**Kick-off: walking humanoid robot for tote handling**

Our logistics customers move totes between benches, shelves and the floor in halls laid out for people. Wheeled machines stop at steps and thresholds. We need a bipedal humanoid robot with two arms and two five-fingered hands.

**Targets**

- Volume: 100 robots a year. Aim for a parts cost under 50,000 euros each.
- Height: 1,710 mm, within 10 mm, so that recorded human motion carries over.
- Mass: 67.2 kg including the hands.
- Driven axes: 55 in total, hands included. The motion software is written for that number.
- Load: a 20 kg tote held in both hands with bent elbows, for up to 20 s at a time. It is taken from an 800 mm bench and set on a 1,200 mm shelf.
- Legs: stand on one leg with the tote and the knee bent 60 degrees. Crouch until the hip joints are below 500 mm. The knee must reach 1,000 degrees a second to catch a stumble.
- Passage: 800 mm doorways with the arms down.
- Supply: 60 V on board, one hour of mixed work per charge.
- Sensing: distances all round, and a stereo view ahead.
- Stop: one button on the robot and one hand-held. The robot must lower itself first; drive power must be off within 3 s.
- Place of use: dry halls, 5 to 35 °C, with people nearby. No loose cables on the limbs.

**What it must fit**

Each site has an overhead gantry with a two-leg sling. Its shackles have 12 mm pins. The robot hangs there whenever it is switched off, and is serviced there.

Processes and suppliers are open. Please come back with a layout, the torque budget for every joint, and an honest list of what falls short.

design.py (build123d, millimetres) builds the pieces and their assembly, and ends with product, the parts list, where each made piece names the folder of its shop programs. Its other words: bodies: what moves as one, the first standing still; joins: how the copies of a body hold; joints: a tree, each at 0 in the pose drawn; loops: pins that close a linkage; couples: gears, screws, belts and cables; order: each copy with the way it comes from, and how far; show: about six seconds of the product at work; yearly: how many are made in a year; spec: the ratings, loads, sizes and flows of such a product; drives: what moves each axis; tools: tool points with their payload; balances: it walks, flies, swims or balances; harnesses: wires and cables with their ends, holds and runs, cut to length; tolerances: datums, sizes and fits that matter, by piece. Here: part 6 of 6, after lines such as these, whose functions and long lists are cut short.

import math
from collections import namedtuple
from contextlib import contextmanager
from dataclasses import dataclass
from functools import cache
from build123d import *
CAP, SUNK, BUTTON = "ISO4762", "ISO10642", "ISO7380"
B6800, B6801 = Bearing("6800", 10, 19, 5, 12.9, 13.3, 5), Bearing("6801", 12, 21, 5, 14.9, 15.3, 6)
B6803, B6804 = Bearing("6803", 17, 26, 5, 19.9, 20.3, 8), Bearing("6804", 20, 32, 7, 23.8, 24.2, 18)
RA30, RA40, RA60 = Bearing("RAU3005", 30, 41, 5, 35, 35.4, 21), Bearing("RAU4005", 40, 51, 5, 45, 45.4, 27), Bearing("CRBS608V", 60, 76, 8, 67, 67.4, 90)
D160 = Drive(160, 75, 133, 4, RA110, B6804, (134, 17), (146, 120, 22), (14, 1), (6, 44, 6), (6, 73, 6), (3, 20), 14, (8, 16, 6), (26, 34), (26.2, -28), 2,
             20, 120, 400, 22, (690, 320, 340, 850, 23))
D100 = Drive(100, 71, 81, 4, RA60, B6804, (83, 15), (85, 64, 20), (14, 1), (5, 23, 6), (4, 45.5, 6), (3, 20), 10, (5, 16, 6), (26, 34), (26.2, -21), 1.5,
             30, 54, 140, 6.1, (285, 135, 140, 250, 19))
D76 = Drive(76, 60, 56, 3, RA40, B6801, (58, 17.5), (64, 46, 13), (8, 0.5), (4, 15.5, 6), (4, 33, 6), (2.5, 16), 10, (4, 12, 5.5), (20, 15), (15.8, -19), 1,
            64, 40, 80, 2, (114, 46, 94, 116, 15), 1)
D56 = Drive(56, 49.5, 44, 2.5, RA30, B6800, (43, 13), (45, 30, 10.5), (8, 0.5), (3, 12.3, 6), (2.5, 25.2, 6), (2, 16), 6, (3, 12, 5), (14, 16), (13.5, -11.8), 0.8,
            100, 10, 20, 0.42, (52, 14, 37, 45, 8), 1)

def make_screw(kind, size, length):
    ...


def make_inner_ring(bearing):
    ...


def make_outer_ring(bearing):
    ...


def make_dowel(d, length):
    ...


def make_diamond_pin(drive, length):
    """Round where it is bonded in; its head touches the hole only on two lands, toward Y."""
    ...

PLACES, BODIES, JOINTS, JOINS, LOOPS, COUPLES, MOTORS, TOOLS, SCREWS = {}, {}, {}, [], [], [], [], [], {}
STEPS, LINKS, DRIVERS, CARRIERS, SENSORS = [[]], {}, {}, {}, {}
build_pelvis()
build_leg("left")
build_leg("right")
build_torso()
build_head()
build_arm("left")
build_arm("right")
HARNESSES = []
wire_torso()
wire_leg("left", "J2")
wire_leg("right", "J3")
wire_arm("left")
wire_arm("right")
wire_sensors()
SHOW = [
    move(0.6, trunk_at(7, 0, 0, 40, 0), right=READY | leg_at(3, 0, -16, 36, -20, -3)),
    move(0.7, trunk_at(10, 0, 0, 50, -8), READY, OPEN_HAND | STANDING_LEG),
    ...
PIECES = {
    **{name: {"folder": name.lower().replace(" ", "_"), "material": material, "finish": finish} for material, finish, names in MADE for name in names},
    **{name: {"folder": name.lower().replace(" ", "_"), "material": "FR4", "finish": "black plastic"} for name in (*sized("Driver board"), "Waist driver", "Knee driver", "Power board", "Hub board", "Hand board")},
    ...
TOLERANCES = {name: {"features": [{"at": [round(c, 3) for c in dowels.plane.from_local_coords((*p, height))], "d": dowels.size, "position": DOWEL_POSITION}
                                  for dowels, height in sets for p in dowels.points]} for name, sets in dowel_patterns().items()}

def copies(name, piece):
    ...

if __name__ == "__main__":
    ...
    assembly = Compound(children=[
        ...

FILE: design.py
        *copies("Bearing RAU4005 outer ring", make_outer_ring(RA40)),  # Bearing RAU4005 outer ring
        *copies("Bearing RAU4005 inner ring", make_inner_ring(RA40)),  # Bearing RAU4005 inner ring
        *copies("Bearing 6801 outer ring", make_outer_ring(B6801)),  # Bearing 6801 outer ring
        *copies("Bearing 6801 inner ring", make_inner_ring(B6801)),  # Bearing 6801 inner ring
        *copies("Bearing RAU3005 outer ring", make_outer_ring(RA30)),  # Bearing RAU3005 outer ring
        *copies("Bearing RAU3005 inner ring", make_inner_ring(RA30)),  # Bearing RAU3005 inner ring
        *copies("Bearing 6800 outer ring", make_outer_ring(B6800)),  # Bearing 6800 outer ring
        *copies("Bearing 6800 inner ring", make_inner_ring(B6800)),  # Bearing 6800 inner ring
        *copies("Bearing 6803 outer ring", make_outer_ring(B6803)),  # Bearing 6803 outer ring
        *copies("Bearing 6803 inner ring", make_inner_ring(B6803)),  # Bearing 6803 inner ring
        *copies("Button screw M2.5x6", make_screw(BUTTON, 2.5, 6)),  # Button screw M2.5x6
        *copies("Button screw M3x10", make_screw(BUTTON, 3, 10)),  # Button screw M3x10
        *copies("Button screw M6x16", make_screw(BUTTON, 6, 16)),  # Button screw M6x16
        *copies("Cap screw M2x6", make_screw(CAP, 2, 6)),  # Cap screw M2x6
        *copies("Cap screw M2x14", make_screw(CAP, 2, 14)),  # Cap screw M2x14
        *copies("Cap screw M2x16", make_screw(CAP, 2, 16)),  # Cap screw M2x16
        *copies("Cap screw M2.5x10", make_screw(CAP, 2.5, 10)),  # Cap screw M2.5x10
        *copies("Cap screw M2.5x16", make_screw(CAP, 2.5, 16)),  # Cap screw M2.5x16
        *copies("Cap screw M3x8", make_screw(CAP, 3, 8)),  # Cap screw M3x8
        *copies("Cap screw M3x10", make_screw(CAP, 3, 10)),  # Cap screw M3x10
        *copies("Cap screw M3x12", make_screw(CAP, 3, 12)),  # Cap screw M3x12
        *copies("Cap screw M3x20", make_screw(CAP, 3, 20)),  # Cap screw M3x20
        *copies("Cap screw M3x25", make_screw(CAP, 3, 25)),  # Cap screw M3x25
        *copies("Cap screw M4x10", make_screw(CAP, 4, 10)),  # Cap screw M4x10
        *copies("Cap screw M4x12", make_screw(CAP, 4, 12)),  # Cap screw M4x12
        *copies("Cap screw M4x20", make_screw(CAP, 4, 20)),  # Cap screw M4x20
        *copies("Cap screw M5x20", make_screw(CAP, 5, 20)),  # Cap screw M5x20
        *copies("Cap screw M4x30", make_screw(CAP, 4, 30)),  # Cap screw M4x30
        *copies("Cap screw M4x35", make_screw(CAP, 4, 35)),  # Cap screw M4x35
        *copies("Cap screw M5x12", make_screw(CAP, 5, 12)),  # Cap screw M5x12
        *copies("Cap screw M5x14", make_screw(CAP, 5, 14)),  # Cap screw M5x14
        *copies("Cap screw M5x16", make_screw(CAP, 5, 16)),  # Cap screw M5x16
        *copies("Cap screw M5x35", make_screw(CAP, 5, 35)),  # Cap screw M5x35
        *copies("Cap screw M6x14", make_screw(CAP, 6, 14)),  # Cap screw M6x14
        *copies("Cap screw M6x16", make_screw(CAP, 6, 16)),  # Cap screw M6x16
        *copies("Countersunk screw M2x5", make_screw(SUNK, 2, 5)),  # Countersunk screw M2x5
        *copies("Countersunk screw M2x6", make_screw(SUNK, 2, 6)),  # Countersunk screw M2x6
        *copies("Countersunk screw M2.5x8", make_screw(SUNK, 2.5, 8)),  # Countersunk screw M2.5x8
        *copies("Countersunk screw M3x8", make_screw(SUNK, 3, 8)),  # Countersunk screw M3x8
        *copies("Countersunk screw M3x10", make_screw(SUNK, 3, 10)),  # Countersunk screw M3x10
        *copies("Countersunk screw M3x12", make_screw(SUNK, 3, 12)),  # Countersunk screw M3x12
        *copies("Countersunk screw M6x12", make_screw(SUNK, 6, 12)),  # Countersunk screw M6x12
        *copies("Dowel 3x12", make_dowel(3, 12)),  # Dowel 3x12
        *copies("Dowel 6x16", make_dowel(6, 16)),  # Dowel 6x16
        *copies("Dowel 8x16", make_dowel(8, 16)),  # Dowel 8x16
        *copies("Diamond pin 3x12", make_diamond_pin(D56, 12)),  # Diamond pin 3x12
        *copies("Diamond pin 3x22", make_diamond_pin(D56, 22)),  # Diamond pin 3x22
        *copies("Diamond pin 4x12", make_diamond_pin(D76, 12)),  # Diamond pin 4x12
        *copies("Diamond pin 4x20", make_diamond_pin(D76, 20)),  # Diamond pin 4x20
        *copies("Diamond pin 4x22", make_diamond_pin(D76, 22)),  # Diamond pin 4x22
        *copies("Diamond pin 4x28", make_diamond_pin(D76, 28)),  # Diamond pin 4x28
        *copies("Diamond pin 5x16", make_diamond_pin(D100, 16)),  # Diamond pin 5x16
        *copies("Diamond pin 5x26", make_diamond_pin(D100, 26)),  # Diamond pin 5x26
        *copies("Diamond pin 8x16", make_diamond_pin(D160, 16)),  # Diamond pin 8x16
    ])

product = {
    "name": "Humanoid robot",
    "yearly": 100,
    "pieces": PIECES,
    "bodies": BODIES,
    "joins": JOINS,
    "joints": list(JOINTS.values()),
    "loops": LOOPS,
    "couples": COUPLES,
    "drives": MOTORS,
    "tools": TOOLS,
    "balances": True,
    "tolerances": TOLERANCES,
    "order": STEPS[0],
    "show": SHOW,
    "harnesses": HARNESSES,
    "spec": {"grams": 67200, "volts": 60},
}
